Our customers make patterns, moulds and composite parts, and mill or trim large, light work on machines that stand idle during loading.
We want to offer them a five-axis gantry CNC machining center, 30 a year.

1. Strokes: 3,000 mm across, 2,000 mm front to back, 1,000 mm vertical. Rapid speed 20 m/min level and 15 m/min vertical.
2. The tool must reach the work from every side, at any angle from straight down to level, at 50 degrees a second, with a full turn either way before unwinding.
3. An operator must be able to load one job while another is cut. Each job is up to 1,300 x 1,800 mm, 800 mm tall and 400 kg, spread evenly. Now and then one job is 2,700 mm wide.
4. Spindle: 10 kW, 24,000 rpm, HSK F63 tools up to 5 kg, powered release.
5. Side force at the cutter up to 500 N. Trimmed edges within 0.3 mm.
6. Two shifts in foam, resin and glass-fibre dust and aluminium chips.
7. Everything, moving parts at their ends of travel included, fits 6.5 x 5.2 m of plain concrete floor and 4.6 m of height. Mass up to 6,500 kg.
8. Site supply: 380 V three-phase, 63 A; air at 0.6 MPa.
9. The customer builds the fence. Its gate and the guards at the loading places must plug in. Emergency stops at the controls and at both sides. Nothing may drop when power fails.
10. Works cost no more than 80,000 euros.
11. We are a general machine builder: turning, milling, welding, sheet metal, sawing, laser cutting, painting, and a long surface grinder, but no long planer. Foundries, forges, moulders, extruders, heat treaters and drive suppliers are within reach.

---

**What the work asks**

The cutter pushes with 500 N at most, so stiffness and moving mass matter more than strength. The spindle could push harder: 8 N·m on a 12 mm cutter is 8 / 0.006 = 1,330 N. The head is sized for trimming, not for that.

**Move the work or the bridge**

A travelling bridge over fixed tables needs less floor. But the beam's four plates weigh about 740 kg, the two column tubes 330 kg, and the saddle, ram and head about 675 kg by estimate. That is over 1.7 t to move, and it sweeps over the loader. A table with its load is about 980 kg, and it brings the job out to the front. I fix the bridge and move the work.

One 3 m table would stand still during loading. Two tables of 1,500 x 2,000 mm, 20 mm apart, run separately, or in step for a wide job.

Each carriage sits 465 mm behind its table's middle, so at the end of its working stroke the table stands 785 mm out past the bed's girders and leaves floor in front for loading. The price is an overhang of 1,050 mm from the middle of the front guide blocks. With 4 kN spread over the table (2 N/mm) on four 80 x 120 x 6 tubes, the front edge sags about 0.1 mm by bending, and nearly as much again because the tubes tilt over the blocks.

**Frames at thirty a year**

Cast beds would need large patterns spread over few machines. Against the cost aim, I weld the frames from S235 tube and laser-cut plate.

The beam is a closed box, 400 x 530 mm in 12 mm plate, because the saddle hangs in front and twists it. Its second moment of area is 903 x 10⁶ mm⁴. With 675 kg in the middle of the 3,510 mm between column centres it bends about 0.03 mm.

With no long planer, the usual 4 mm of machining stock is out of reach. The frame is welded, stress relieved and straightened. The seats are then levelled on it to 0.2 mm, stitch welded, relieved again and ground by 0.5 mm. A strip beside each seat gives the rail a side to be pushed against. The machine skims its own table plates last.

**Three linear drives**

*Front to back.* Accelerating 980 kg at 2 m/s² takes 2.0 kN. An 18.6 N·m servo on a 40 mm lead gives 2π x 18.6 / 0.04 = 2.9 kN, or 2.6 kN after losses. The screw turns at 500 rpm.

*Across.* A 40 mm screw, some 3.2 m between bearings, would whirl at about 640 rpm and need to run at 500, right at the usual limit of 80%. I use a module 2 rack and a 30-tooth pinion behind a 10:1 gearbox: 11.5 x 10 / 0.03 = 3.8 kN, about 3.4 kN after losses. The gearbox plate shifts to set the backlash.

*Vertical.* Ram and head weigh 245 kg, or 2.4 kN. Two 63 mm air cylinders with 20 mm rods balance them: 2 x 2,803 mm² x 0.43 MPa = 2.4 kN. A 32 x 10 screw then has 6.5 kN for acceleration and cutting. The motor's 19 N·m brake holds 2π x 19 / 0.01 = 11.9 kN before losses, so the ram stays up even without air. At the motor's full peak of 16 kN, a runaway ram would put 400 J into a 430 J buffer over 25 mm, plus 8 J from its own motion and some 27 J from the spin of screw and rotor: 435 J, too much. So the drive's peak current is held to give 12 kN: 300 + 8 + 27 = 335 J.

X and Y run on size 35 rails, Z on size 30, with four blocks to each slide. Polyurethane buffers stand 20 mm past the working strokes.

**A head on one arm**

A fork would hold the spindle from both sides and be stiffer. It would also put another 95 mm arm and 30 mm cover beside the spindle, where it must enter moulds, and cost a second bearing. I take one milled aluminium arm with thick rims at the waist.

With the tool level, its tip lies 318 mm from both rotary axes, so 500 N asks 159 N·m. On A, a 5 kg tool adds some 12 N·m. Each axis has a 3:1 belt and a 121:1 hollow strain wave unit. The 1.27 N·m A motor gives 1.27 x 363 x 0.7 = 320 N·m. The C motor could give twice that, more than the unit's 382 N·m, so its drive is held to the same 320 N·m in continuous duty.

The C axis stands 620 mm in front of the beam. A level tool then turns past the tower with 12 mm to spare.

**Lines through a turning head**

Power, signals, water and air run up behind the left column, through one chain along the beam and another beside the ram, and down through both hollow reducers. A coil of three turns in the ram takes up C's rotation; a loop in the arm takes up A's. Acetal liners keep the cables off the spinning bores.

**Dust and chips**

Bellows with steel lamellas cover the beds, and skirts close the gap under each table. The clamping holes are blind, so no chips fall on the screw. X and Z are oiled automatically; each table has grease nipples under its rear end.

**Bought and made**

Spindle, servos, reducers, rails, screws, rack, cylinders, chains and bellows are bought. Bearing blocks and nut brackets are milled; most covers are bent sheet.

**Building and servicing it**

The base is welded, stood on its 16 feet and levelled. Y drives, bellows and tables follow, then columns and beam, which are squared and dowelled. Saddle, ram, cylinders and head come next, then chains and covers. A shim at each nut bracket and a shifting motor plate take up the frame's errors. The tower guards come off with cylinders and chain in place.

**Check against the brief**

1. *Strokes and speeds:* met: 3,000, 2,000 and 1,000 mm; 20 and 15 m/min.
2. *Tool angles:* angles and speed met: A runs from -90 to +110 degrees, C 365 degrees each way, both at 50 degrees a second. Reach from every side is missed on the largest jobs: with the tool level, the strokes get round a job of about 840 x 1,360 mm centred on its table, and no lower than 234 mm above the table. Strokes of about 3,460 x 2,440 mm would get round the largest, on a bigger machine; may those lie crosswise over both tables instead, with no loading meanwhile? Even there a level tool gets round only 3,000 - 2 x 318 = 2,364 mm across: may the ends of a 2,700 mm job, and the lowest 234 mm of any, go without one?
3. *Jobs:* size met, and so is the weight: the 400 kg are in the 980 kg that take 2.0 of the drive's 2.6 kN. There is 1,059 mm under the saddle, and the tip of a downward tool rises to 916 mm above the table. The bottom 83 mm of the vertical stroke lies below the table top. Running both tables in step is to be tested. Loading during cutting is missed: under a wide job either light curtain must stop both tables and the bridge, and as nothing keeps the head safely to one half, it does so under every job. Safety switches on the beam must stop the bridge before the tool leaves its half; then a curtain can stop its own table alone. Where they trip has to be worked out: a level tool reaches 318 mm from the C axis, and each table begins 10 mm from the middle. They take a controller with more inputs, one of them to tell it of a wide job.
4. *Spindle:* met, as bought: 10 kW, 24,000 rpm, HSK F63, with an air cylinder to release the tool. What speed it allows with a 5 kg tool isn't shown; its maker must say.
5. *Side force:* axis torque met: 159 + 12 = 171 of 320 N·m. The reducer bearings' tilting load is to be tested. So is the 0.3 mm: the arm is estimated to bend 0.1 mm at 500 N, and the table's sag adds to it. That nearly uses it up before the reducers give, so edges need a last, lighter cut, which takes time. The reducers' give, and from it the force which that cut may have, must be worked out before release.
6. *Dust over two shifts:* missed at the rack, and to be tested elsewhere. The rack on top of the beam lies behind the bellows and is open to dust. The bellows must reach back over it, and so grow larger, and the saddle's shelf must widen to meet them. Their height has to be worked out too: the rack stands some 42 mm above the inner edge of their pleats.
7. *Space and mass:* space met: about 5.75 x 4.6 m of the 6.5 x 5.2 m, and 4.1 m high of 4.6 m. Mass isn't shown: 5,500 to 6,000 kg is an estimate, too near the 6,500 kg, so the pieces' masses have to be added up before release.
8. *Supply:* met if it has a neutral, which the spindle's 230 V chiller needs: 24 kW is 36 A at unity power factor, and 56 A at the 0.65 of drives without chokes. The cylinders need 0.43 MPa.
9. *Safety:* sockets, three stops and the Z brake are there; the stop circuit is to be tested. Holding without power is missed on A: it has no brake, and whether its reducer's friction holds a level 5 kg tool is to be tested too. Friction is no brake: the A motor must get a spring brake. Its room has to be worked out, as the head's cables turn off close behind the motor, and so have its line through both chains and its relay.
10. *Cost:* not costed; suppliers' prices and our own hours have to be summed before release. Welded stock frames, the rack and the single arm serve it.

Two more weak spots. With the ram high, a level tool that reaches 135 mm beyond the spindle nose, 12 mm more than the one assumed here, touches the tower. That stays open until the control bars such a tool from turning toward the tower at that height. And the stop of a runaway Z axis, with 335 J into a 430 J buffer, is to be tested.

The model that follows doesn't have the safety switches and their controller, the larger bellows, the wider shelf or the A brake. They hold up its release, and so do the answer on the level tool's reach, the working out of the reducers' give and the last cut's force, and the sums of mass and cost.

design.py (build123d, millimetres) builds the pieces and their assembly, and ends with product, the parts list, where each made piece names the folder of its shop programs. Part 1 of 6:

FILE: design.py
"""Five-axis machining centre with a fixed bridge, two moving tables and a single-shoulder head."""

import math
from collections import defaultdict, namedtuple
from contextlib import contextmanager

from build123d import *


UP, DOWN = Vector(0, 0, 1), Vector(0, 0, -1)
RIGHT, LEFT = Vector(1, 0, 0), Vector(-1, 0, 0)
BACK, FRONT = Vector(0, 1, 0), Vector(0, -1, 0)
SIDES = (-1, 1)
CUT = Mode.SUBTRACT

Section = namedtuple("Section", "w h wall")
Fold = namedtuple("Fold", "plane line t width")  # bent sheet: its middle line on a plane, thickness, and width (one, or one at each point)
Guide = namedtuple("Guide", "rail_w rail_h waist height gap block_w block_l steel_l holes thread")
Servo = namedtuple("Servo", "frame length flange pilot pcd screw shaft shaft_l key")
BallScrew = namedtuple("BallScrew", "d lead nut_d nut_l flange_d flange_t flats pcd screw angles journal journal_l end_d end_l "
                                    "bearing_d bearing_w groove_d clip_t coupling_d coupling_l bracket_w reach away toward motor")
Device = namedtuple("Device", "w h depth")

# ---------------------------------------------------------------- standards and stock
PITCH = {3: 0.5, 4: 0.7, 5: 0.8, 6: 1.0, 8: 1.25, 10: 1.5, 12: 1.75, 20: 2.5, 24: 3.0}  # ISO 261 coarse
CLEAR = {3: 3.4, 4: 4.5, 5: 5.5, 6: 6.6, 8: 9, 10: 11, 12: 13.5, 16: 17.5, 20: 22}  # ISO 273 medium
CAP_HEAD = {3: 5.5, 4: 7, 5: 8.5, 6: 10, 8: 13, 10: 16, 12: 18, 20: 30}  # ISO 4762
CLINCH = {3: (4.2, 6.3, 1.5), 4: (5.4, 7.9, 2)}  # self-clinching nuts: hole, body, height
NYLOC = {5: (8, 4.7), 6: (10, 5.2), 16: (24, 14.8)}  # ISO 10511: across flats, height of the hexagon
SINK = {5: 11.6, 6: 20}  # countersinks for ISO 10642; the M6 heads of the tables lie 3 deep, under the skimming cuts
# A frame is welded, stress relieved at 600 C and straightened before it gets its seats. These are levelled on it to 0.2 on shims,
# stitch welded, relieved again and ground. The usual 4 of stock would need a planer as long as the frame
GRIND = 0.5
SEAT_T = FLANGE_T = 25 - GRIND
PLATE_T = 20 - GRIND
PAD_T, PAD_FLAT = 10 - GRIND, 50
DATUM_W, DATUM_H = 10, 5  # the strip beside a seat, against which a rail, rack or carriage is pushed
RIB_T = 10
WIPER_T = 6
SHEET_T = 2
LEAD_IN = 0.5
EDGE_BREAK = 0.4  # on cut edges that a hand meets, where the piece is too large to be tumbled
SLIP = 0.04  # comes off a pilot or shaft that slides into its bore

# ---------------------------------------------------------------- bought drive parts
GUIDE_35 = Guide(34, 29, 25, 55, 7.5, 70, 112, 80, 50, 12)
GUIDE_30 = Guide(28, 26, 20.5, 45, 6, 60, 97, 70, 40, 10)
RAIL_PITCH, RAIL_END, RAIL_SINK = 80, 20, 12
SERVO_Y = Servo(180, 200, 15, 114.3, 200, 12, 35, 79, None)
SERVO_X = Servo(130, 190, 12, 110, 145, 8, 22, 55, None)
SERVO_Z = Servo(130, 230, 12, 110, 145, 8, 22, 55, None)
SERVO_C = Servo(80, 135, 8, 70, 90, 6, 19, 35, (6, 6, 20))
SERVO_A = Servo(60, 105, 8, 50, 70, 5, 14, 30, (5, 5, 20))
KEY_AT = 18  # from the motor's face to the middle of its key
SENSOR_L, SENSOR_GAP = 70, 2  # M12 x 1 proximity switch
BUFFER_D, BUFFER_L, BUFFER_STUD = 40, 60, 14  # a runaway axis squeezes it by 25 at most; rails, bellows and cylinders have that room
OVERRUN, BRAKING = 20, 15  # to the buffer from the end of the working stroke, and from the limit switch; full speed stops in 9
END_FRAME_T, END_BAR_T = 6, 16  # of the bellows
MANIFOLD_L, MANIFOLD_T, MANIFOLD_SCREW, OUTLET_XS, OIL_LINE_D = 100, 20, 43, (-30, -15, 0, 15, 30), 4  # oil distributors and grease blocks

# ---------------------------------------------------------------- base
BASE_Z = 45  # underside of the welded base
BED_X = 760
BED_FRONT, BED_BACK = -1885, 1520
GIRDER, GIRDER_X = Section(150, 250, 8), 395
TIE = Section(200, 200, 6)
BED_TIE = Section(200, 150, 6)
BED_HALF = GIRDER_X + GIRDER.w / 2
GIRDER_TOP = BASE_Z + GIRDER.h
FRONT_TIE_Y = -1730
WING_YS = (0, 300)
TIE_YS, MID_TIE_Y = (FRONT_TIE_Y, -420, *WING_YS, 1360), -620
BASE_HALF = 2020
WING_L = BASE_HALF - RIB_T - BED_X - BED_HALF
BASE_EARTH_Y, EARTH_LUG_T, EARTH_LUG_L, EARTH_LUG_D = 150, 2, 23.5, 7.5  # on the wing cap
SOLE_W, SOLE_T, SOLE_TAIL = 190, 25, 100
SOLE_XS = (1525, BASE_HALF - SOLE_W / 2)
LUG_L, LUG_W, LUG_T, LUG_TOP, LUG_FOOT = 170, 180, 25, 150, 100
OUTER_LUG_YS, INNER_LUG_YS = (-1760, -1000, -250, 1360), (-220, 1000)
FOOT_D, FOOT_T, FOOT_H = 100, 16, 190
END_HALF, END_TOP, END_NOTCH = 490, 420, 375
CAP_HALF, CAP_DEPTH, CAP_CREASE, CAP_FOOT = 458, 85, 335, 200
BED_CAP = Fold(Plane.YZ.offset(-CAP_HALF), [(-1, END_NOTCH + 1), (-1, END_TOP + 1), (-CAP_DEPTH, END_TOP + 1), (-CAP_DEPTH, CAP_CREASE),
                                            (-RIB_T - 1, CAP_FOOT), (-RIB_T - 1, CAP_FOOT - 40)], SHEET_T, 2 * CAP_HALF)
CAP_SCREWS = [(x, -RIB_T, CAP_FOOT - 25) for x in (-280, -95, 95, 280)]

# ---------------------------------------------------------------- tables and Y axes
TABLE_W, TABLE_L, TABLE_T, TABLE_Y = 1500, 2000, 20, -15
C_Y = -670  # the head's upright axis: the level tool turns clear of the tower
Y_RANGE = tuple(C_Y - TABLE_Y + s * (TABLE_L / 2 + OVERRUN) for s in SIDES)  # the whole table passes under that axis
CARRIAGE_Y, CARRIAGE_HALF = 465, 475  # behind the table's middle, so that the table runs out over the bed's nose
Y_RAIL_X, Y_RAIL_L, Y_BLOCK = 370, 3080, 415
Y_RAIL_Y = C_Y + CARRIAGE_Y
SEAT_W, RUNNER_T = 45, 60 - GRIND
RUNNER_Z = GIRDER_TOP + SEAT_T + GUIDE_35.height
TABLE_TUBE = Section(80, 120, 6)
FRAME_Z = RUNNER_Z + RUNNER_T
FRAME_TOP = FRAME_Z + TABLE_TUBE.h
TABLE_TOP = FRAME_TOP + PAD_T + TABLE_T
BAY_W, TABLE_END_Y = (TABLE_W - TABLE_TUBE.w) / 3, (TABLE_L - TABLE_TUBE.w) / 2  # two sides and two stringers run the table's length
BAY_XS, STRINGER_XS = [k * BAY_W for k in (-1, 0, 1)], [k * BAY_W / 2 for k in (-3, -1, 1, 3)]
RIB_YS = (-495, -335, 0, 335)  # from the carriage's middle
PLATE_SCREW_YS = (-875, -525, -175, 175, 525, 875)
PLATE_SCREWS = [(x, y) for x in STRINGER_XS for y in PLATE_SCREW_YS] + [(x, s * TABLE_END_Y) for x in BAY_XS for s in SIDES]
CLAMP_PITCH, CLAMP_ACROSS, CLAMP_ALONG, CLAMP_DEPTH = 150, 9, 12, 13  # M10 clamping holes, blind to keep chips off the screw
Y_NUT, NUT_PAD_W = 100, 130  # nut bracket behind the carriage's middle
GREASE_X = 600  # under the table's rear end
COVER_HALF, COVER_TOP, COVER_HEM, COVER_PLEAT, COVER_FOLDS, LAMELLAS = 448, 414, 300, 40, 34, 22
COVER_SCREWS = [(s * (COVER_HALF - COVER_PLEAT / 2), COVER_HEM + z) for s in SIDES for z in (18, 56)]
COVER_HOLE = 5.8  # ISO 273 coarse for M5, as the threads of a bought end frame lie far apart
FRONT_COVER_L = TABLE_Y + CARRIAGE_Y - CARRIAGE_HALF - WIPER_T - BED_FRONT - 2 * END_FRAME_T
REAR_COVER_L = BED_BACK - TABLE_Y - CARRIAGE_Y - CARRIAGE_HALF - WIPER_T - 2 * END_FRAME_T
SKIRT = Fold(Plane.XZ.offset(-CARRIAGE_HALF - WIPER_T), [(COVER_HALF + 6, COVER_HEM), (COVER_HALF + 6, FRAME_Z - 1), (COVER_HALF + 40, FRAME_Z - 1)],
             SHEET_T, 2 * (CARRIAGE_HALF + WIPER_T))  # closes the side between the two bellows
SKIRT_SCREWS = [(BAY_W, y, FRAME_Z - SHEET_T) for y in RIB_YS[1:]]

# ---------------------------------------------------------------- columns and beam
COLUMN, COLUMN_L, COLUMN_X, COLUMN_Y = Section(400, 300, 12), 1332, 1755, 150
FOOT_FLANGE = (530, 500)
HEAD_FLANGE = (700, 400)
COLUMN_Z = BASE_Z + TIE.h + FLANGE_T
FOOT_BOLTS = [(x, s * 205) for x in (-220, 0, 220) for s in SIDES]
HEAD_BOLTS = [(s * 270, y) for s in SIDES for y in (-170, -50, 50, 170)]
FOOT_DOWELS, HEAD_DOWELS, FLANGE_DOWEL = [(s * 70, s * 215) for s in SIDES], [(s * 310, 0) for s in SIDES], (16, 40)
STATION_Y, STATION_BOX, STATION_H, STATION_GLAND, STATION_SCREWS = 90, 68, 53, (0, -58, 13.5), [(-20, -27), (20, 27)]  # a stop button on each column
FOOT_GUSSET, FOOT_GUSSET_X = (90, 350), 135
HEAD_GUSSET, HEAD_GUSSET_Y = (145, 130), 115
BEAM_L, BEAM_D, BEAM_H, BEAM_T = 4350, 400, 530, 12  # depth and wall
BEAM_Z = COLUMN_Z + COLUMN_L + 3 * FLANGE_T
BEAM_TOP = BEAM_Z + BEAM_H
BEAM_FACE = COLUMN_Y - BEAM_D / 2
DIAPHRAGM_XS = [s * x for s in SIDES for x in (310, 930, 1560, 1950)]
X_TRAVEL = 1500 + OVERRUN  # each way
X_RAIL_L, X_RAIL_ZS, X_BLOCK = 3760, (BEAM_Z + 65, BEAM_TOP - 65), 250
BELLOWS_FRONT, BELLOWS_BACK, BELLOWS_HEM, BELLOWS_TOP, BELLOWS_PLEAT, BELLOWS_FOLDS = -165, 100, 1662, 2272, 45, 38
BELLOWS_SCREWS = [(BELLOWS_FRONT + 8, z) for z in (1685, 1950, 2215)] + [(60, BELLOWS_TOP - 22)]
FABRIC_T = 1.5
MODULE, PINION_TEETH, RACK_TEETH, RACK_SIDE, RACKS = 2, 30, 176, 24, 3
RACK_L = RACK_TEETH * MODULE * math.pi
RACK_Y, RACK_HOLE_Y, RACK_BACK, RACK_SINK = 280, 14, RACK_SIDE - MODULE, 7  # pitch line; holes and back behind it
RACK_SEAT_L, RACK_SEAT_W, RACK_SEAT_T = round(RACKS * RACK_L), 18, 40 - GRIND
RACK_HOLES = [(k - 3.5) * RACK_L / 8 for k in range(8)]
RACK_XS = [(k - (RACKS - 1) / 2) * RACK_L for k in range(RACKS)]
PINION_Y = RACK_Y - MODULE * PINION_TEETH / 2
GEARBOX_FRAME, GEARBOX_L, GEARBOX_PILOT, GEARBOX_PCD, GEARBOX_SHAFT, GEARBOX_SHAFT_L = 115, 140, 110, 130, 25, 61
PINION_KEY, PINION_KEY_AT, PINION_HUB, PINION_FACE = (8, 7, 40), 38, (48, 17), 26
PINION_SEAT = GEARBOX_SHAFT_L - PINION_FACE - PINION_HUB[1]  # the shaft's shoulder
PINION_GRIP, END_WASHER, SHAFT_END, SHAFT_THREAD = 0.03, (10.5, 36, 4), GEARBOX_SHAFT_L - 1, 22  # shrunk on: the fit alone carries 450 N m
DRIVE_PLATE, DRIVE_BOLT_HOLE, WASHER = (156, 200, 15), 13, (10.5, 20, 2)  # the plate shifts 1.5 each way to set the backlash
DRIVE_BOLTS = [(a * 55, b * 82) for a in SIDES for b in SIDES]
MESH_LUG, MESH_GAP = (30, 12, 20), 6
STOP_LUG_HALF, STOP_OUT, STOP_Z = 50, 35, 1900  # X end stops
DOG_Y, DOG_L, DOG_H, X_SENSOR_X = 128, 50, 30, 40

# ---------------------------------------------------------------- saddle and tower
SADDLE_HALF, SADDLE_Z, SADDLE_H = 310, 1645, 620
SADDLE_BACK = BEAM_FACE - SEAT_T - GUIDE_35.height
SADDLE_FACE = SADDLE_BACK - PLATE_T
POST, TOWER_HALF, TOWER_TOP, HOOD_TOP = Section(100, 100, 8), 185, 3350, 3650
POST_X, POST_Y = TOWER_HALF - POST.w / 2, SADDLE_FACE - POST.h / 2
POST_Z = SADDLE_Z + RIB_T
TOWER_SIDE = TOWER_HALF + SHEET_T
TOWER_FRONT, TOWER_BACK = -340, -110
MOTOR_PLATE_T, MOTOR_PLATE_HALF = 20, 130
HOLD_DOWN_PCD = 160  # the Y motor plate is too wide for the vise, and is screwed down to be bored
MOTOR_BOLTS = [(a * 112, b * 28) for a in SIDES for b in SIDES]  # a motor plate shifts 1.5 each way, and is clocked in from its screw's journal
Z_TRAVEL = 500 + OVERRUN  # each way
Z_RAIL_X, Z_RAIL_L, Z_RAIL_Z, Z_BLOCK, Z_SEAT_W = 118, 1480, (POST_Z + TOWER_TOP) / 2, 145, 30
GUARD = Fold(Plane.XY, [(TOWER_HALF + 1, POST_Y + 15), (TOWER_HALF + 1, TOWER_FRONT), (TOWER_HALF - 18, TOWER_FRONT)], SHEET_T, TOWER_TOP - POST_Z)
LEFT_GUARD = GUARD._replace(line=[(-x, y) for x, y in GUARD.line])
GUARD_SCREW_ZS = (1720, 2000, 2290, 2600, 2950, 3280)
GUARD_NOTCHES, NOTCH_Y = ((2349, 2451), (2685, 2835)), POST_Y - 53  # a guard comes off past all that is bolted to its post
HOOD = Fold(Plane.YZ.offset(-TOWER_HALF), [(TOWER_FRONT + 42, 1), (TOWER_FRONT - 6, 1), (TOWER_FRONT - 6, HOOD_TOP - TOWER_TOP),
                                           (TOWER_BACK, HOOD_TOP - TOWER_TOP)], SHEET_T, 2 * TOWER_HALF)
HOOD_SCREW_YS = (-275, -130)
SIDE_X, SIDE_FRONT = SADDLE_HALF + WIPER_T, -215
SIDE_COVER = Fold(Plane.XY.offset(-SADDLE_H / 2), [(TOWER_SIDE + 1, -275), (SIDE_X + 1, SIDE_FRONT - 4), (SIDE_X + 1, BELLOWS_FRONT - 4)], SHEET_T, SADDLE_H)
SIDE_SCREWS = [(-185, z) for z in (-260, 0, 260)]
FOOT_SCREWS = [(-202, z) for z in (-250, -225, -200)]  # three more at the foot of the right cover
SHELF_HALF, SHELF_Z, SHELF_T, SHELF_BACK, SHELF_RIB_X = 170, 2275, 15, 570, 85
SHELF_TOP = SHELF_Z + SHELF_T
PINION_GUARD = Fold(Plane.XY, [(60, RACK_Y - 6), (60, PINION_Y - 60), (-60, PINION_Y - 60), (-60, RACK_Y - 6)], 3, 66)
OILER_AT, OILER_SCREW, OIL_WAY, SADDLE_OIL_Z, PINION_OIL_Z = (0, -10), 65, (84, 24), SHELF_TOP + 100, SHELF_Z - 15
OIL_GROMMET_HOLE = 9  # in the pinion guard
CYLINDER_X, CYLINDER_Y, CYLINDER_Z = 275, -480, 2830
CYLINDER_BORE, CYLINDER_D, CYLINDER_HOLES, ROD_D = 63, 68, 56.5, 20  # ISO 15552 mounting face
CYLINDER_STROKE, CYLINDER_CAP, PISTON_T = 1150, 40, 35  # the ram meets its buffers 55 before a piston bottoms
CYLINDER_L = CYLINDER_STROKE + PISTON_T + 2 * CYLINDER_CAP
BRACKET_T, ARM_PLATE_T, ARM_DROP, ARM_PAD_W, ARM_ROOT = 12, 20, 120, 80, TOWER_HALF + PAD_T
ARM_SCREWS = [(POST_Y + s * 27, CYLINDER_Z - z) for s in SIDES for z in (50, 120)]
ARM_DOWELS, ARM_DOWEL = [(POST_Y + s * 27, CYLINDER_Z - 85) for s in SIDES], (10, 28)  # they take the arm's 470 N m
ROD_Z, ROD_OUT, ROD_DROP = 2225, 305, 120  # top of the rod brackets
ROD_SHOULDER, ROD_THREAD = ROD_Z + 20, 55
ROD_SCREWS = [(CYLINDER_Y + s * 14, ROD_Z - z) for s in SIDES for z in (45, 100)]
REGULATOR_Z, REGULATOR_SCREW = 2400, 38

# ---------------------------------------------------------------- cable chains
X_CHAIN_W, Z_CHAIN_W, CHAIN_H, CHAIN_CHEEK, CHAIN_BAR = 141, 78, 50, 8, 7.5  # 125 x 35 and 62 x 35 inside
CHAIN_LINK, CHAIN_EAR, CHAIN_END_T = 56, 15, 6
CHAIN_ARM_L, CHAIN_ARM_W, CHAIN_ARM_H, CHAIN_ARM_TOP, Z_CHAIN_X, Z_CHAIN_RISE = 325, 100, 62, 2432, 408, 600
CHAIN_ARM = Fold(Plane.YZ.offset(WIPER_T), [(s * (CHAIN_ARM_W - 3) / 2, z) for s, z in ((-1, -CHAIN_ARM_H), (-1, -1.5), (1, -1.5), (1, -CHAIN_ARM_H))], 3, CHAIN_ARM_L)
CHAIN_ARM_SCREWS = [(s * 30, z) for s in SIDES for z in (-15, -53)]
LOOM_Z, LOOM_HOLE = CHAIN_ARM_TOP - 34, 50  # where the head's cables cross tower and ram
X_CHAIN_Y, X_CHAIN_R, X_CHAIN_RUN, ANCHOR_RISE, LOOM_X = 470, 140, 800, 29, -95
X_CHAIN_TOP = SHELF_Z - ANCHOR_RISE
X_CHAIN_LOW = X_CHAIN_TOP - 2 * X_CHAIN_R
TRAY_L, TRAY_X, TRAY_T, TRAY_HALF, TRAY_REACH = 1900, -2050, 3, 103, 220
TRAY = Fold(Plane.YZ, [(-TRAY_HALF, 60), (-TRAY_HALF, -TRAY_T / 2), (TRAY_HALF, -TRAY_T / 2), (TRAY_HALF, 60)], TRAY_T, TRAY_L)

# ---------------------------------------------------------------- each line's diameter and its place in its bundle
ENCODER_D, SWITCH_LEAD_D, CONTROL_D = 6.5, 4, 6
HEAD_LINES = {name: (d, r * math.cos(math.radians(angle)), r * math.sin(math.radians(angle))) for name, d, r, angle in (
    ("spindle", 12, 0, 0), ("spindle switches", CONTROL_D, 12.5, 0), ("water out", 8, 12.5, 45), ("water back", 8, 12.5, 90), ("release air", 6, 12.5, 135),
    ("A power", 7.5, 12.5, 180), ("A encoder", ENCODER_D, 12.5, 225), ("A switch 0", SWITCH_LEAD_D, 12.5, 270), ("A switch 1", SWITCH_LEAD_D, 12.5, 315),
    ("earth", 4, 16.5, 20), ("purge air", 4, 16.5, 157), ("C switch 0", SWITCH_LEAD_D, 18.5, 202), ("C switch 1", SWITCH_LEAD_D, 18.5, 247),
    ("C power", 7.5, 18.5, 292), ("C encoder", ENCODER_D, 18.5, 337), ("ram oil", OIL_LINE_D, 18.5, 112))}
SADDLE_LINES = {"balance air": (10, 30, 17), "X power": (10, 30, 6), "Z power": (10, 30, -5), "brake": (CONTROL_D, 30, -15), "X encoder": (ENCODER_D, -30, 19),
                "Z encoder": (ENCODER_D, -30, 11.5), "Z switch 0": (SWITCH_LEAD_D, -30, 0), "Z switch 1": (SWITCH_LEAD_D, -30, 5),
                "X switch 0": (SWITCH_LEAD_D, -30, -5), "X switch 1": (SWITCH_LEAD_D, -30, -10), "lubricator": (CONTROL_D, -30, -17)}
FLOOR_LINES = {f"{axis} {name}": (d, 0, -side * y) for side, axis in zip(SIDES, ("Y1", "Y2")) for name, d, y in (
    ("power", 12, 6.5), ("encoder", ENCODER_D, 16.5), ("switch 0", SWITCH_LEAD_D, 23), ("switch 1", SWITCH_LEAD_D, 28))}
FLOOR_LINES |= {"base earth": (8, 14, 0), "chiller": (8, 14, 11), "flow switch": (SWITCH_LEAD_D, 14, 21),
                "left stop": (CONTROL_D, 14, -19), "right stop": (CONTROL_D, 14, -10)}
LINES = HEAD_LINES | SADDLE_LINES | FLOOR_LINES
HOSES = ("water out", "water back", "release air", "purge air", "balance air", "ram oil")
RISER_LINES = {name: line for name, line in (HEAD_LINES | SADDLE_LINES).items() if name not in HOSES}
Z_CHAIN_ROWS = (("earth", "spindle switches", "water out", "spindle", "water back", "release air", "purge air"),  # side by side, in two layers
                ("A switch 0", "A switch 1", "A encoder", "A power", "ram oil", "C power", "C encoder", "C switch 0", "C switch 1"))
X_CHAIN_ROWS = (("brake", "Z power", *Z_CHAIN_ROWS[0], "X power", "lubricator"),
                ("Z switch 0", "Z switch 1", "Z encoder", "X encoder", *(name for name in Z_CHAIN_ROWS[1] if name != "ram oil"), "balance air", "X switch 0", "X switch 1"))
ARM_LINES = {name: (LINES[name][0], *spot) for name, spot in zip(Z_CHAIN_ROWS[0], ((7, -8.5), (9, -3.2), (0, -10.2), (0, 0), (0, 10.2), (9, 3.2), (7, 8.5)))}
ARM_LOOP, LOOP_R = [(-65, 87), (-65, -70), (68, -70), (68, 82), (-7, 82), (-7, -2)], 37  # round the A axis: with the liner, a metre of loose bundle for its twist
SPINDLE_PORTS = dict(zip(ARM_LINES, ((9, -43), (12, -32), (14, -18), (20, 0), (14, 18), (12, 32), (9, 43))))  # plug or push-in fitting: its size and place
COIL_R, COIL_TURNS, COIL_PITCH = 80, 3, 72  # the slack for the C axis, inside the ram
COIL_TRAY_Z, COIL_TUBE, LEDGE_T, LEDGE_YS = 2135, (60, 2, 214), 20, (-30, 80)  # the tray carries it; the tube leads the lines past the C belt

# ---------------------------------------------------------------- ram
RAM_HALF, RAM_Z, RAM_TOP, RAM_FRONT, RAM_BEVEL = 158, 1855, 2715, -820, 68
Z_BLOCK_TOP = SADDLE_FACE - POST.h - SEAT_T - GUIDE_30.height
RAM_RUNNER_L, RAM_RUNNER_T, RAM_OIL_Z = 380, 28 - GRIND, Z_RAIL_Z + 55  # the ram's screws stand 8 deep in the carriages
RAM_BACK = Z_BLOCK_TOP - RAM_RUNNER_T
RAM_FACE = RAM_BACK - PLATE_T
RAM_SIDE_FRONT = RAM_FRONT + RAM_BEVEL + 4
Z_CARRIAGE_HALF = RAM_TOP - Z_RAIL_Z
Z_BELLOWS_HALF, Z_BELLOWS_PLEAT, Z_BELLOWS_FOLDS, Z_BELLOWS_Y = 165, 32, 21, TOWER_FRONT + 3
TOWER_BAR_ZS = (POST_Z + END_BAR_T / 2, TOWER_TOP - END_BAR_T / 2)  # the bellows' end bars
RAM_BAR_ZS = [Z_RAIL_Z + s * (Z_CARRIAGE_HALF - END_BAR_T / 2) for s in SIDES]
TOWER_BAR_SCREW_Y, RAM_BAR_SCREW_X, BAR_THREAD = Z_BELLOWS_Y + Z_BELLOWS_PLEAT / 2, 70, 13
GUARD_SCREWS = [(POST_Y, z) for z in GUARD_SCREW_ZS] + [(TOWER_BAR_SCREW_Y, z) for z in TOWER_BAR_ZS]
EAVES_Z, ROOF_SLOPE = 2370, 37
ROOF_RISE = math.tan(math.radians(ROOF_SLOPE))
ROOF_RUN = 1 / math.cos(math.radians(ROOF_SLOPE))
ROOF_SCREWS = [(s * (RAM_HALF - RIB_T / 2), y, 0) for s in SIDES for y in (150, 330, 510)]
NOSE_LINE = [(RAM_HALF + 1, RAM_BEVEL + 30), (RAM_HALF + 1, RAM_BEVEL + 1), (RAM_HALF + 1 - RAM_BEVEL, 1)]
NOSE_LINE += [(-x, y) for x, y in NOSE_LINE[::-1]]
RAM_COVER = Fold(Plane.XY, NOSE_LINE, SHEET_T, [EAVES_Z - RAM_Z + (y - 2) * ROOF_RISE for x, y in NOSE_LINE])
RAM_COVER_SCREWS = [(RAM_BEVEL + 19, z) for z in (45, 260, 475)]
LEDGE_X = RAM_HALF - RIB_T - LEDGE_T / 2
COIL_TRAY_SCREWS = [(s * LEDGE_X, y) for s in SIDES for y in LEDGE_YS]

# ---------------------------------------------------------------- ball screw drives
SCREW_H = 51  # axis above the seat of the bearing blocks
Z_SCREW_Y = SADDLE_FACE - PAD_T - SCREW_H
BLOCK_FOOT_HALF, BLOCK_FOOT_H, BLOCK_HALF, BLOCK_TOP, BLOCK_BOLT = 80, 28, 48, 88, 68
BLOCK_T, BLOCK_BOLT_PITCH, THRUST_WALL, BEARING_CAP_T, BEARING_CAP_PCD = 44, 22, 10, 8, 80
CAP_GAP = 0.2  # under a bearing cap's flange, so that its spigot clamps the outer rings
RING_GRIP = 0.01  # of an inner ring on its k5 journal
SHIM_T = 2
NUT_BRACKET_T, NUT_BRACKET_LOW, BUFFER_UP, LOCK_NUT_AT = 56, 46, 66, 48
PAD_TOP, PAD_W, PAD_NOSE = BASE_Z + BED_TIE.h + SEAT_T, 200, 110
SWITCH_AT = BUFFER_L + BRAKING  # limit switch before the face of a bearing block
SCREW_Y = BallScrew(d=40, lead=40, nut_d=73, nut_l=88, flange_d=114, flange_t=17, flats=84, pcd=93, screw=10, angles=(30, 150, 210, 330),
                    journal=30, journal_l=72, end_d=25, end_l=38, bearing_d=62, bearing_w=16, groove_d=28.6, clip_t=1.5, coupling_d=80, coupling_l=84,
                    bracket_w=124, reach=RUNNER_Z - PAD_TOP - SCREW_H, away=-Y_RANGE[0], toward=Y_RANGE[1], motor=SERVO_Y)
SCREW_Z = BallScrew(d=32, lead=10, nut_d=50, nut_l=90, flange_d=80, flange_t=12, flats=62, pcd=65, screw=8, angles=(0, 45, 135, 180, 225, 315),
                    journal=25, journal_l=65, end_d=20, end_l=30, bearing_d=52, bearing_w=15, groove_d=23.9, clip_t=1.2, coupling_d=56, coupling_l=64,
                    bracket_w=100, reach=Z_SCREW_Y - RAM_BACK, away=Z_TRAVEL, toward=Z_TRAVEL, motor=SERVO_Z)
Stations = namedtuple("Stations", "tail_shoulder tail thrust shoulder motor")


def stations(s):
    """Places along a ball screw, from the middle of its nut bracket toward the motor."""
    thrust, tail = s.toward + NUT_BRACKET_T / 2 + BUFFER_L, -s.away - NUT_BRACKET_T / 2 - BUFFER_L
    shoulder = thrust + THRUST_WALL
    return Stations(tail - 7, tail, thrust, shoulder, shoulder + s.journal_l + s.end_l + 8 + s.motor.shaft_l)


Z_NUT = TOWER_TOP + PLATE_T + MOTOR_PLATE_T - stations(SCREW_Z).motor

# ---------------------------------------------------------------- head
WAVE_FLANGE, WAVE_FLANGE_T, WAVE_PCD, WAVE_BODY, WAVE_DEPTH, WAVE_OUT = 175, 14, 158, 140, 40, 30  # size 40 hollow strain wave unit
WAVE_OUT_D, WAVE_OUT_PCD, WAVE_SHAFT, WAVE_BORE, WAVE_IN, WAVE_IN_PCD, WAVE_RATIO = 118, 88, 55, 46, -48, 55, 121
WAVE_PROUD, PILOT_L, OUT_DOWEL_ANGLE = 5, 3, 15  # the output's rim centres its load, and a diamond pin clocks it
DIAMOND_SHANK, DIAMOND_HEAD, DIAMOND_LAND, DIAMOND_FLANK = 10, 8.7, 1, 30  # it enters a hole that lies 0.1 nearer or further
DIAMOND_GRIP = 0.02  # of its p6 shank in an H7 hole, so that it can't turn
DIAMOND_HOLE = 9  # for its head: the shank is pressed home, and the pin is shut in between two floors
BELT_PITCH, BELT_W, BELT_LAND, BELT_Z, BELT_AT = 5, 15, 0.57, -59.5, 25.5  # HTD 5M; its middle from the reducer's seat and from the motor's face
SMALL_TEETH, LARGE_TEETH, C_BELT_TEETH, A_BELT_TEETH = 24, 72, 110, 220
PULLEY_HUB, PULLEY_WEB, SET_SCREW_AT = 36, 8, 12
SERVO_PLATE_T = 8
C_MOTOR_Z = BELT_Z - BELT_AT
C_POSTS = [(a * 28, b * 68) for a in SIDES for b in SIDES]
C_POST_L = -C_MOTOR_Z - SERVO_PLATE_T - FLANGE_T
NECK_D, NECK_T, NECK_SPIGOT, NECK_SPIGOT_L = 170, 20, 60, 5
LINER_D, LINER_BORE, LINER_COLLAR, COLLAR_SEAT, LINER_END = 44, 40, (48, 2.8), (48.5, 3), -77
A_LINER_FLANGE, A_LINER_SCREW, A_LINER_Z = (66, 3), 27, 15
COLLAR_Z = WAVE_OUT + NECK_T + NECK_SPIGOT_L - COLLAR_SEAT[1]
SPIGOT_SEAT_L, SHOULDER_BORE = NECK_SPIGOT_L + 0.2, LINER_BORE + 2
HEAD_TOP = RAM_Z - WAVE_OUT - NECK_T
HEAD_HALF, HEAD_H, HEAD_CHIN, HEAD_CHIN_H, HEAD_CORNER, A_DROP = 115, 625, 62, 68, 45, 487
SHOULDER_H, SHOULDER_WALL, SHOULDER_ROOM, LID_T = 100, 18, 80, 3
SPINDLE_HALF, SPINDLE_PLATE_HALF, SPINDLE_PLATE_T, SPINDLE_FOOT_T, SPINDLE_SINK = 71, 100, 38, 14, 26
ARM_BACK = -(SPINDLE_HALF + SPINDLE_PLATE_T + WAVE_OUT)
ARM_T, ARM_WALL, ARM_RIM, ARM_LEDGE, POCKET_R = 95, 20, 14, 370, 12
WAIST_RIM, WAIST_TOP = 30, 105  # between shoulder and reducer the arm has thick rims and a thick floor
ARM_FLOOR = -BELT_Z - BELT_AT
BELT_GUARD_T, GUARD_POSTS = 3, [(142, -22), (142, 22), (315, 0)]  # between the A belt and the lines' slack
GUARD_POST_L = -LINER_END - BELT_GUARD_T - ARM_FLOOR
HEAD_COVER_T, HEAD_BEVEL, HEAD_COVER_GRIP = 30, 20, 10
HEAD_COVER_POCKETS = [(ARM_RIM, HEAD_COVER_T - 15), (ARM_RIM + 10, HEAD_COVER_T - 6)]  # inset and depth
HEAD_COVER_SCREWS = [(s * (HEAD_HALF - ARM_RIM / 2), -z) for s in SIDES for z in (40, 200, 360, 520)]
SHOULDER_SCREWS = [(s * 90, -z) for s in SIDES for z in (28, 56, 84)]
SHOULDER_DOWELS, DOWEL_D, DOWEL_L = [(s * 105, -70) for s in SIDES], 6, 20
LID_SCREWS = [(s * x, y) for s in SIDES for x, y in ((98, -80), (98, 0), (49, 85))]
A_PLATE_SCREWS = [(x, s * 26) for x in (-52, -78) for s in SIDES]
HEAD_LOOM_X, HEAD_LOOM_D = 61, 38
HEAD_SENSOR_R, C_SENSOR_ANGLES, A_SENSOR_ANGLES, A_DOG_ANGLE, DOG_HEAD = 103, (-70, 70), (-51, 161), 135, 8  # A trips 2 degrees past each end
SPINDLE_SCREWS = [(x, s * 86) for x in (-75, 0, 75) for s in SIDES]
SPINDLE_DOWELS, DOWEL_SLOT_L = [(s * 37.5, s * 86) for s in SIDES], 9  # the second stands in a slot that points at the first
LINE_WAY, LINE_WAY_DEPTH, PORT_Y, PORT_Z = [(30, -10, POCKET_R), (30, 55), (50, 125, POCKET_R)], 20, -40, -144  # under the spindle to its tail
SPINDLE_BODY, SPINDLE_NOSE, SPINDLE_TAIL, COLLET_END, TOOL_TIP, CUTTER_D = 112, 195, 178, 262, 318, 12

# ---------------------------------------------------------------- console and cabinet
CONSOLE_AT, CONSOLE_TURN = (-2530, -330), 22
CONSOLE_BASE, CASTOR_H, CASTOR_HOLES = (380, 560, 15), 70, 48
CASTORS = [(a * 155, b * 235) for a in SIDES for b in SIDES]
DESK_FLANGE, DESK_HOLE = ((-150, 150), (-180, 120), 8), 70
STAND, DESK_Z, DESK_HALF, DESK_FLOOR_T, DESK_BACK = Section(100, 100, 3), 925, 238, 3, 170
DESK_LINE = [(-250, DESK_FLOOR_T), (-250, 135), (10, 255), (55, 580), (DESK_BACK - 1, 580), (DESK_BACK - 1, 550)]
DESK = Fold(Plane.YZ.offset(-DESK_HALF), DESK_LINE, SHEET_T, 2 * DESK_HALF)
DESK_FLOOR = Fold(DESK.plane, [(-251, 1.5), (DESK_BACK - 1.5, 1.5), (DESK_BACK - 1.5, 35)], DESK_FLOOR_T, 2 * DESK_HALF)
DESK_SCREWS = [(x, DESK_BACK, z) for x in (-200, 0, 200) for z in (24, 562)]
PANEL_W, PANEL_H, PANEL_T, PANEL_LIP, BUTTON_HOLE, BUTTON_L = 430, 175, 6, 16, 22.3, 47  # IEC 60947 buttons
PANEL_SCREWS = [(a * (PANEL_W / 2 - 7), b * (PANEL_H / 2 - 7)) for a in SIDES for b in SIDES]
BUTTON_XS, BUTTON_Y = (-190, -100, -15), -130
HANDWHEEL_AT, HANDWHEEL_SCREW, HANDWHEEL_LEAD, LEAD_COIL_D, LEAD_HOLE, LEAD_HOLE_D = (-10, 150), 30, 560, 24, (90, 40), 11
CONDUIT_D, CONDUIT_Z, CONDUIT_BORE, FITTING_HOLES, FITTING_L = 42, 190, 36, 52, 40
CONDUIT_LOOP = [(-2950, 60), (-3060, -330), (-3540, -270), (-3470, 200), (-2680, 300), (-2680, 640), (-3120, 660)]
CABINET_AT, CABINET_W, CABINET_D, CABINET_H = (-2440, 960), 800, 550, 1045  # depth
PLINTH = Section(50, 90, 3)
CABINET_Z = PLINTH.h + SHEET_T
OPENING_HALF, DOOR_HALF, DOOR_GAP = 350, 386, 4
CABINET_LINE = [(OPENING_HALF, 1 - CABINET_D / 2), (CABINET_W / 2 - 1, 1 - CABINET_D / 2), (CABINET_W / 2 - 1, CABINET_D / 2 - 1)]
CABINET = Fold(Plane.XY, CABINET_LINE + [(-x, y) for x, y in CABINET_LINE[::-1]], SHEET_T, CABINET_H)
CABINET_RAIL = Fold(Plane.YZ.offset(-OPENING_HALF), [(1, 0), (1, 34), (25, 34)], SHEET_T, 2 * OPENING_HALF)  # above and below the opening
DOOR_TUBE, DOOR_FRAME_X, DOOR_FRAME_Z, DOOR_STOP_W = Section(20, 20, 1.5), 330, 60, 12
GASKET_W, GASKET_T, GASKET_HALF, GASKET_Z = 15, 6, 368, 12  # squeezed to the door's gap
HINGE_D, HINGE_L, HINGE_PIN, HINGE_ZS = 12, 60, (7, 22), (170, CABINET_H - 170)
DOOR_SCREWS = [(DOOR_HALF - DOOR_STOP_W / 2, -CABINET_D / 2, CABINET_H / 2 + z) for z in (-465, -155, 155, 465)]
GEAR_Y, GEAR_Z, GEAR_H = 240, 40, 900  # mounting plate and all on it
GEAR_PLATE = Fold(Plane.XY.offset(GEAR_Z), [(s * 370, y) for s, y in ((-1, CABINET_D / 2 - 2), (-1, GEAR_Y + 2.5), (1, GEAR_Y + 2.5), (1, CABINET_D / 2 - 2))], 5, GEAR_H)
BREAKER_AT, BREAKER_SHAFT, HANDLE_T, HANDLE_SCREW = (260, 520), 8, 26, 24
LAMP_AT = (BREAKER_AT[0], 390)
DEVICES = {  # size, and (x, z) of each copy
    "Servo drive": (Device(90, 230, 200), [(x, 690) for x in (-300, -190, -80, 30)]),
    "Head servo drive": (Device(60, 170, 170), [(130, 720), (210, 720)]),
    "Spindle inverter": (Device(200, 330, 200), [(-245, 300)]),
    "Mains filter": (Device(70, 200, 130), [(-85, 365)]),
    "Main contactor": (Device(70, 110, 120), [(10, 410)]),
    "Main breaker": (Device(80, 130, 90), [BREAKER_AT]),
    "Spindle breaker": (Device(54, 85, 75), [(185, 340)]),
    "Servo breaker": (Device(54, 85, 75), [(245, 340)]),
    "Control breaker": (Device(54, 85, 75), [(305, 340)]),
    "Chiller breaker": (Device(36, 85, 75), [(-85, 150)]),
    "Braking resistor": (Device(335, 60, 30), [(-100, 885)]),
    "Power supply": (Device(60, 125, 115), [(110, 410)]),
    "Safety controller": (Device(135, 120, 115), [(40, 235)]),
    "Distribution block": (Device(120, 50, 45), [(x, 95) for x in (20, 150, 280)]),  # mains, servo drives, 24 V
    "IO module": (Device(70, 170, 110), [(300, 720)]),
}
DEVICE_TAB, DEVICE_TAB_T = 10, 4
BOARD_AT, BOARD_SIZE, BOARD_POST = (230, 210), (100, 70, 1.6), 10
BOARD_HOLES = [(a * 45, b * 30) for a in SIDES for b in SIDES]
BOARD_TERMINALS = [(x, -28) for x in (-27, -9, 9, 27)]  # 24 V, safety contact, drive contact, brake
FAN_AT, INLET_AT, FAN_FRAME, FAN_WINDOW, FAN_HOLES = (-125, 860), (110, 200), 255, 224, 234  # (y, z) on the left and the right wall
AIR_UNIT_AT, AIR_UNIT_HALF, AIR_UNIT_SCREWS = (-160, 620), 55, [(-65, 0), (65, 0)]  # on the right wall
VALVE_AT, VALVE_SCREWS, VALVE_PORTS, VALVE_T = (-200, 820), [(-17.5, 9), (17.5, 9)], 13.5, 18  # G1/8 spool valve
AIR_LEADS = [(-198, 735), (-60, 847.5)]  # where the leads of the pressure switch and the valve go in
FRONT_EARTH_AT, DESK_EARTH_AT, CABINET_ROOF_T = (-280, 120), (190, 120), 6
MAINS_AT, GLAND_HOLE, FLOOR_WAY, FLOOR_WAY_D, CONDUIT_AT = (120, 60), 40.5, (330, -100), 68, (0, CONDUIT_Z - CABINET_Z)  # cable entries
GUARD_SOCKETS = [(y, 250) for y in (-120, -70, -20)]  # in the left wall: the fence's gate, and a light curtain for each table
EARTH_AT, EARTH_BAR, EARTH_BAR_SCREW, EARTH_XS, EARTH_CLAMP_H = (-245, 75), (200, 20, 8), 88, (-60, -36, -12, 12, 36, 60), 20
RISER, RISER_AT, RISER_L, RISER_HOLE, PLUG_GRIP = Section(100, 100, 2), (310, -150), 715, 88, 1.2
CHILLER_AT, CHILLER_SIZE, CHILLER_FOOT = (-2660, 1650), (480, 520, 760), 30
RECEIVER_AT, RECEIVER_D, RECEIVER_H = (-1850, 660), 250, 620


# ================================================================ features
def both(half):
    return -half, half


def square(pitch):
    return [(a * pitch / 2, b * pitch / 2) for a in SIDES for b in SIDES]


def circle(pcd, angles):
    """Points on a bolt circle: so many, or at the given angles."""
    angles = [k * 360 / angles for k in range(angles)] if isinstance(angles, int) else angles
    return [(pcd / 2 * math.cos(math.radians(a)), pcd / 2 * math.sin(math.radians(a))) for a in angles]


def corners(pcd):
    return circle(pcd, (45, 135, 225, 315))


def at_x(x, spots):
    return [(x, y, z) for y, z in spots]


def at_y(y, spots):
    return [(x, y, z) for x, z in spots]


def at_z(z, spots):
    return [(x, y, z) for x, y in spots]


def around(centre, spots):
    return [(centre[0] + u, centre[1] + v) for u, v in spots]


def above(z0, spots):
    return around((0, -z0), spots)


def moved(place, points):
    return [(place * Pos(p)).position for p in points]


def facing(point, way):
    return Plane(point, z_dir=way).location


def mirrored(half):
    """A symmetric outline from its right half."""
    return [*half, *[(-p[0], *p[1:]) for p in half[::-1]]]


def outline(points):
    """A face from corners (u, v) or (u, v, radius)."""
    flat = [p[:2] for p in points]
    area = sum(a[0] * b[1] - a[1] * b[0] for a, b in zip(flat, flat[1:] + flat[:1]))
    face = Face(Wire.make_polygon(flat if area > 0 else flat[::-1]))
    for u, v, radius in (p for p in points if len(p) == 3):
        face = face.fillet_2d(radius, [face.vertices().sort_by_distance((u, v, 0))[0]])
    return face


def oblong(us, vs, *radius):
    return [(us[i], vs[k], *radius) for i, k in ((0, 0), (1, 0), (1, 1), (0, 1))]


def prism(plane, points, depth, mode=Mode.ADD):
    extrude(plane * outline(points), amount=depth, dir=plane.z_dir, mode=mode)


def block(xs, ys, zs, mode=Mode.ADD):
    with Locations(tuple(sum(span) / 2 for span in (xs, ys, zs))):
        Box(*(abs(b - a) for a, b in (xs, ys, zs)), mode=mode)


def bosses(points, way, d, length, mode=Mode.ADD):
    with Locations(*[facing(p, way) for p in points]):
        Cylinder(d / 2, length, align=(Align.CENTER, Align.CENTER, Align.MIN), mode=mode)


def holes(points, way, d, depth):
    bosses(points, way, d, depth, CUT)


def sinks(points, way, d, small):
    """90 degree countersinks and lead-ins, from d down to the hole."""
    with Locations(*[facing(p, way) for p in points]):
        Cone(d / 2, small / 2, (d - small) / 2, align=(Align.CENTER, Align.CENTER, Align.MIN), mode=CUT)


def sunk(size):
    """How far an ISO 10642 head lies under the face."""
    return SINK[size] / 2 - 1.12 * size


def bore(point, way, d, depth):
    """A seat with its lead-in."""
    holes([point], way, d, depth)
    sinks([point], way, d + 2 * LEAD_IN, d)


def blind_threads(points, way, size, depth):
    """Tapped holes, their cores three pitches deeper."""
    holes(points, way, size, depth)
    holes(points, way, round(size - PITCH[size], 1), depth + 3 * PITCH[size])


def rims(piece, axis, ends=(0, -1)):
    """The edges of a piece's outermost faces along an axis."""
    levels = piece.faces().filter_by(axis).group_by(axis)
    return [edge for end in ends for face in levels[end] for edge in face.edges()]


def turned(profile, mode=Mode.ADD):
    """Revolves (radius, z) corners about Z."""
    revolve(Plane.XZ * outline(profile), Axis.Z, mode=mode)


def hollow_section(plane, section, length):
    """EN 10219 tube, half of its length to each side of the plane."""
    with BuildSketch(plane) as walls:
        RectangleRounded(section.w, section.h, 2 * section.wall)
        RectangleRounded(section.w - 2 * section.wall, section.h - 2 * section.wall, section.wall, mode=CUT)
    extrude(walls.sketch, amount=length / 2, both=True)


def slots(plane, spots, length, width, depth, mode=CUT):
    with BuildSketch(plane) as shape:
        with Locations(*spots):
            SlotOverall(length, width)
    extrude(shape.sketch, amount=depth, mode=mode)


def coupling_slot(s, way):
    """In a welded motor seat whose face lies on z = 0: the screw is laid in with its coupling."""
    half = s.coupling_d / 2 + 5
    prism(Plane.XY, oblong(both(half), (-way * half, way * 200), half - 5), -PLATE_T, CUT)


def hexagon(z, across, depth, mode=Mode.ADD):
    prism(Plane.XY.offset(z), circle(across / math.cos(math.pi / 6), 6), depth, mode)


def flanges(fold):
    """The straight stretches of a bent sheet as (start, end, turn that follows); the inside radius is one thickness."""
    line = [Vector(p) for p in fold.line]
    ways = [(b - a).normalized() for a, b in zip(line, line[1:])]
    turns = [0, *(math.atan2(a.cross(b).Z, a.dot(b)) for a, b in zip(ways, ways[1:])), 0]
    back = [1.5 * fold.t * abs(math.tan(turn / 2)) for turn in turns]
    return [(line[k] + way * back[k], line[k + 1] - way * back[k + 1], math.degrees(turns[k + 1])) for k, way in enumerate(ways)]


def widths(fold):
    return fold.width if isinstance(fold.width, list) else [fold.width] * len(fold.line)


def folded(fold):
    """Bent sheet: each flange, and the bend that follows it."""
    wide, solids = widths(fold), []
    for k, (a, b, turn) in enumerate(flanges(fold)):
        side = UP.cross(b - a).normalized() * fold.t / 2
        solids.append(Solid.extrude(Face(Wire.make_polygon([a - side, b - side, b - side + UP * wide[k + 1], a - side + UP * wide[k]])), side * 2))
        if turn:
            edge = Face(Wire.make_polygon([b - side, b + side, b + side + UP * wide[k + 1], b - side + UP * wide[k + 1]]))
            solids.append(Solid.revolve(edge, abs(turn), Axis(b + side * math.copysign(3, turn), UP * turn)))
    add([fold.plane.location * solid for solid in solids])


def pleats(plane, section, depth, length, folds):
    """Bellows along the plane's normal; section(inset) gives the line of a crest or a root."""
    wires = []
    for k in range(2 * folds + 1):
        inset = depth * (k % 2)
        wires.append(plane.offset(k * length / (2 * folds)) * Wire.make_polygon(section(inset) + section(inset + FABRIC_T)[::-1]))
    add(Solid.make_loft(wires, ruled=True))


def keyseat(key, shaft, z):
    """DIN 6885 seat in a shaft along Z, open toward +X."""
    slots(Plane((shaft / 2 - 0.6 * key[1], 0, z), x_dir=UP, z_dir=RIGHT), [(0, 0)], key[2], key[0], key[1])


def key_top(key, shaft):
    return shaft / 2 + 0.4 * key[1]


def keyed_bore(key, shaft, zs):
    """A hub's bore with its DIN 6885 keyway."""
    holes([(0, 0, zs[0])], UP, shaft, zs[1] - zs[0])
    block((0, key_top(key, shaft) + 0.2), both(key[0] / 2), zs, CUT)


def rail_holes(length):
    count = (length - 2 * RAIL_END) // RAIL_PITCH + 1
    return [(k - (count - 1) / 2) * RAIL_PITCH for k in range(count)]


def block_holes(guide, centres):
    return [(u + a, v + b) for u, v in centres for a, b in square(guide.holes)]


def support_bolts(s):
    """(across, along) of the bolts of the thrust block and of the tail block."""
    at = stations(s)
    return [[(a * BLOCK_BOLT, middle + b * BLOCK_BOLT_PITCH / 2) for a in SIDES for b in SIDES] for middle in (at.thrust + BLOCK_T / 2, at.tail - BLOCK_T / 2)]


def switch_spots(s):
    return [(0, stations(s).thrust - SWITCH_AT), (0, stations(s).tail + SWITCH_AT)]


def bracket_bolts(s):
    return [(a * (s.bracket_w / 2 - 16), b * 16) for a in SIDES for b in SIDES]


def chain_ears(width):
    return [(s * (width / 2 + CHAIN_EAR), 0) for s in SIDES]


def pitch_radius(teeth):
    return teeth * BELT_PITCH / (2 * math.pi)


def belt_centres(teeth):
    """Distance between the pulleys for a belt of so many teeth."""
    large, small = pitch_radius(LARGE_TEETH), pitch_radius(SMALL_TEETH)
    free = teeth * BELT_PITCH - math.pi * (large + small)
    return (free + math.sqrt(free ** 2 - 8 * (large - small) ** 2)) / 4


def desk_face(k, along):
    """A place on the outside of the console's k-th face."""
    a, b = (Vector(0, *p) for p in DESK_LINE[k:k + 2])
    out = RIGHT.cross(b - a).normalized()
    return Plane(a + (b - a).normalized() * along + out * SHEET_T / 2, x_dir=RIGHT, z_dir=out).location


C_CENTRES, A_CENTRES = belt_centres(C_BELT_TEETH), belt_centres(A_BELT_TEETH)
A_MOTOR_Z = A_CENTRES - A_DROP
OUT_DOWEL = circle(WAVE_OUT_PCD, [OUT_DOWEL_ANGLE])
NECK_DOWEL = [(v, u) for u, v in OUT_DOWEL]
A_WINDOW = oblong((-44, 36), (A_MOTOR_Z - 38, A_MOTOR_Z + 36), POCKET_R)  # the A motor passes
KEYS_FACE, SCREEN_FACE = desk_face(1, 175), desk_face(2, 180)
ROOF = Pos(0, RAM_FRONT, EAVES_Z - RAM_Z) * Rot(ROOF_SLOPE, 0, 0)
X_BLOCKS = [(s * X_BLOCK, z) for z in X_RAIL_ZS for s in SIDES]
Z_BLOCKS = [(a * Z_RAIL_X, Z_RAIL_Z + b * Z_BLOCK) for a in SIDES for b in SIDES]

SWITCH_HOLES = {  # M12 x 1: where, which way and how deep
    "Thrust pad": ([(0, -SWITCH_AT, 0)], DOWN, SEAT_T),
    "Tail pad": ([(0, SWITCH_AT, 0)], DOWN, SEAT_T),
    "Saddle plate": ([(x, 0, Z_NUT - SADDLE_Z + z) for x, z in switch_spots(SCREW_Z)], FRONT, PLATE_T),
    "Saddle shelf": ([(s * X_SENSOR_X, DOG_Y, 0) for s in SIDES], UP, SHELF_T),
    "Ram floor": ([(v, u, 0) for u, v in circle(2 * HEAD_SENSOR_R, C_SENSOR_ANGLES)], UP, FLANGE_T),
    "Head arm": ([(v, 0, u - A_DROP) for u, v in circle(2 * HEAD_SENSOR_R, A_SENSOR_ANGLES)], FRONT, ARM_WALL),
}


def switch_holes(piece):
    points, way, depth = SWITCH_HOLES[piece]
    holes(points, way, 12, depth)


# ================================================================ base
def make_tube(plane, section, length):
    with BuildPart() as tube:
        hollow_section(plane, section, length)
        holes([(0, 0, -section.h / 2)], UP, 9, section.wall)  # vent
    return tube.part


def make_bed_girder():
    return make_tube(Plane.XZ, GIRDER, BED_BACK - BED_FRONT)


def make_tie(section, length):
    with BuildPart() as tie:
        add(make_tube(Plane.YZ, section, length))
        chamfer(rims(tie, Axis.X), EDGE_BREAK)
    return tie.part


def make_bed_tie():
    return make_tie(BED_TIE, 2 * GIRDER_X - GIRDER.w)


def make_cross_tie():
    return make_tie(TIE, 2 * (BED_X - BED_HALF))


def make_wing_tube():
    return make_tie(TIE, WING_L)


def make_wing_cap():
    with BuildPart() as cap:
        Box(RIB_T, FOOT_FLANGE[1], TIE.h)
        chamfer(rims(cap, Axis.X), EDGE_BREAK)
        holes([(-RIB_T / 2, BASE_EARTH_Y, 0)], RIGHT, 8, RIB_T)  # earth point, masked from the paint
    return cap.part


def make_sole_plate():
    half = FOOT_FLANGE[1] / 2
    with BuildPart() as sole:
        prism(Plane.XY, mirrored([(SOLE_W / 2, -half), (SOLE_W / 2, half + SOLE_TAIL, 30)]), -SOLE_T)
        chamfer(rims(sole, Axis.Z), EDGE_BREAK)
        holes([(0, half + SOLE_TAIL / 2, 0)], DOWN, 24, SOLE_T)
    return sole.part


def make_foot_lug():
    with BuildPart() as lug:
        prism(Plane.XY, [(0, -LUG_W / 2), (LUG_L, -LUG_W / 2, 15), (LUG_L, LUG_W / 2, 15), (0, LUG_W / 2)], -LUG_T)
        holes([(LUG_FOOT, 0, 0)], DOWN, 24, LUG_T)
    return lug.part


def make_gusset(out, rise, land=12, t=RIB_T, broken=False):
    """Its square corner lies at the origin, its legs along +X and Z."""
    nib = math.copysign(land, rise)
    with BuildPart() as gusset:
        prism(Plane.XZ.offset(-t / 2), [(0, 0), (out, 0), (out, nib), (land, rise), (0, rise)], t)
        if broken:
            chamfer(rims(gusset, Axis.Y), EDGE_BREAK)
    return gusset.part


def make_lug_gusset():
    return make_gusset(LUG_L - 10, -63, t=20)


def make_datum_strip(length, seat_t):
    """A flat bar on edge. Where it stands above its seat, it is ground back to y = 0 in the seat's own setting."""
    with BuildPart() as strip:
        block(both(length / 2), (GRIND - DATUM_W, GRIND), (0, seat_t + DATUM_H))
        block(both(length / 2), (0, GRIND), (seat_t, seat_t + DATUM_H), CUT)
    return strip.part


def make_rail_seat(guide, width, length):
    edge = GRIND - guide.rail_w / 2
    with BuildPart() as seat:
        block(both(length / 2), (edge, edge + width), (0, SEAT_T))
        holes([(x, 0, SEAT_T) for x in rail_holes(length)], DOWN, 8, SEAT_T)
    return seat.part


def make_y_rail_seat():
    return make_rail_seat(GUIDE_35, SEAT_W, Y_RAIL_L)


def make_y_datum_strip():
    return make_datum_strip(Y_RAIL_L, SEAT_T)


def make_x_rail_seat():
    return make_rail_seat(GUIDE_35, SEAT_W, X_RAIL_L)


def make_x_datum_strip():
    return make_datum_strip(X_RAIL_L, SEAT_T)


def make_z_rail_seat():
    return make_rail_seat(GUIDE_30, Z_SEAT_W, Z_RAIL_L)


def make_z_datum_strip():
    return make_datum_strip(Z_RAIL_L, SEAT_T)


def make_bearing_pad(name, origin, span, bolts):
    with BuildPart() as pad:
        block(both(PAD_W / 2), span, (-SEAT_T, 0))
        holes([(x, y - origin, 0) for x, y in bolts], DOWN, 10, SEAT_T)
        switch_holes(name)
    return pad.part


def make_thrust_pad():
    at = stations(SCREW_Y)
    return make_bearing_pad("Thrust pad", at.thrust, (-PAD_NOSE, at.motor - MOTOR_PLATE_T - PLATE_T - at.thrust), support_bolts(SCREW_Y)[0])


def make_tail_pad():
    return make_bearing_pad("Tail pad", stations(SCREW_Y).tail, both(PAD_NOSE), support_bolts(SCREW_Y)[1])


def motor_seat(motor, depth):
    """Pilot bore and tapped holes under a motor whose face lies on z = 0."""
    bore((0, 0, 0), DOWN, motor.pilot, depth)
    holes(at_z(0, corners(motor.pcd)), DOWN, motor.screw, depth)


def make_y_motor_wall():
    with BuildPart() as wall:
        prism(Plane.XY, oblong(both(MOTOR_PLATE_HALF), (-170, 80), 10), -PLATE_T)
        coupling_slot(SCREW_Y, 1)
        holes(at_z(0, MOTOR_BOLTS), DOWN, 10, PLATE_T)
    return wall.part


def make_motor_plate(motor):
    with BuildPart() as plate:
        prism(Plane.XY, oblong(both(MOTOR_PLATE_HALF), both(motor.frame / 2 + 5), 10), -MOTOR_PLATE_T)
        motor_seat(motor, MOTOR_PLATE_T)
        holes(at_z(0, MOTOR_BOLTS), DOWN, DRIVE_BOLT_HOLE, MOTOR_PLATE_T)
    return plate.part


def make_y_motor_plate():
    with BuildPart() as plate:
        add(make_motor_plate(SERVO_Y))
        holes(at_z(0, circle(HOLD_DOWN_PCD, 4)), DOWN, CLEAR[6], MOTOR_PLATE_T)
    return plate.part


def make_bed_end_plate():
    with BuildPart() as plate:
        prism(Plane.XZ, mirrored([(END_HALF, BASE_Z), (END_HALF, END_TOP, 8), (CAP_HALF + 3, END_TOP), (CAP_HALF + 3, END_NOTCH)]), RIB_T)
        chamfer(rims(plate, Axis.Y), EDGE_BREAK)
        holes(CAP_SCREWS, BACK, 6, RIB_T)
        holes(at_y(0, COVER_SCREWS), FRONT, COVER_HOLE, RIB_T)
    return plate.part


def make_bed_cap():
    with BuildPart() as cap:
        folded(BED_CAP)
        chamfer(rims(cap, Axis.X) + rims(cap, Axis.Z, [0]), EDGE_BREAK)
        holes(CAP_SCREWS, FRONT, CLEAR[6], SHEET_T)
    return cap.part


def make_bed_cap_cheek():
    with BuildPart() as cheek:
        prism(Plane.YZ.offset(-SHEET_T / 2), [(-RIB_T - 1, END_TOP + 2), (-CAP_DEPTH - 1, END_TOP + 2, 4), (-CAP_DEPTH - 1, CAP_CREASE, 4),
                                              (-RIB_T - 3, CAP_FOOT + 1), (-RIB_T - 1, CAP_FOOT + 1)], SHEET_T)
    return cheek.part


# ================================================================ tables
def make_table_edge(length, screws):
    """Mitred at both ends; the long side faces -Y. The mitres are welded all round, and the beads dressed smooth."""
    half, under = TABLE_TUBE.w / 2, -TABLE_TUBE.h / 2
    with BuildPart() as edge:
        hollow_section(Plane.YZ, TABLE_TUBE, length)
        prism(Plane.XY.offset(-TABLE_TUBE.h), mirrored([(length / 2 + half, -2 * half), (length / 2 - 3 * half, 2 * half)]), 2 * TABLE_TUBE.h, Mode.INTERSECT)
        holes([(0, 0, under)], UP, 9, TABLE_TUBE.wall)  # vent
        if screws:
            holes([(x, 0, under) for x in screws], UP, 5, TABLE_TUBE.wall)
    return edge.part
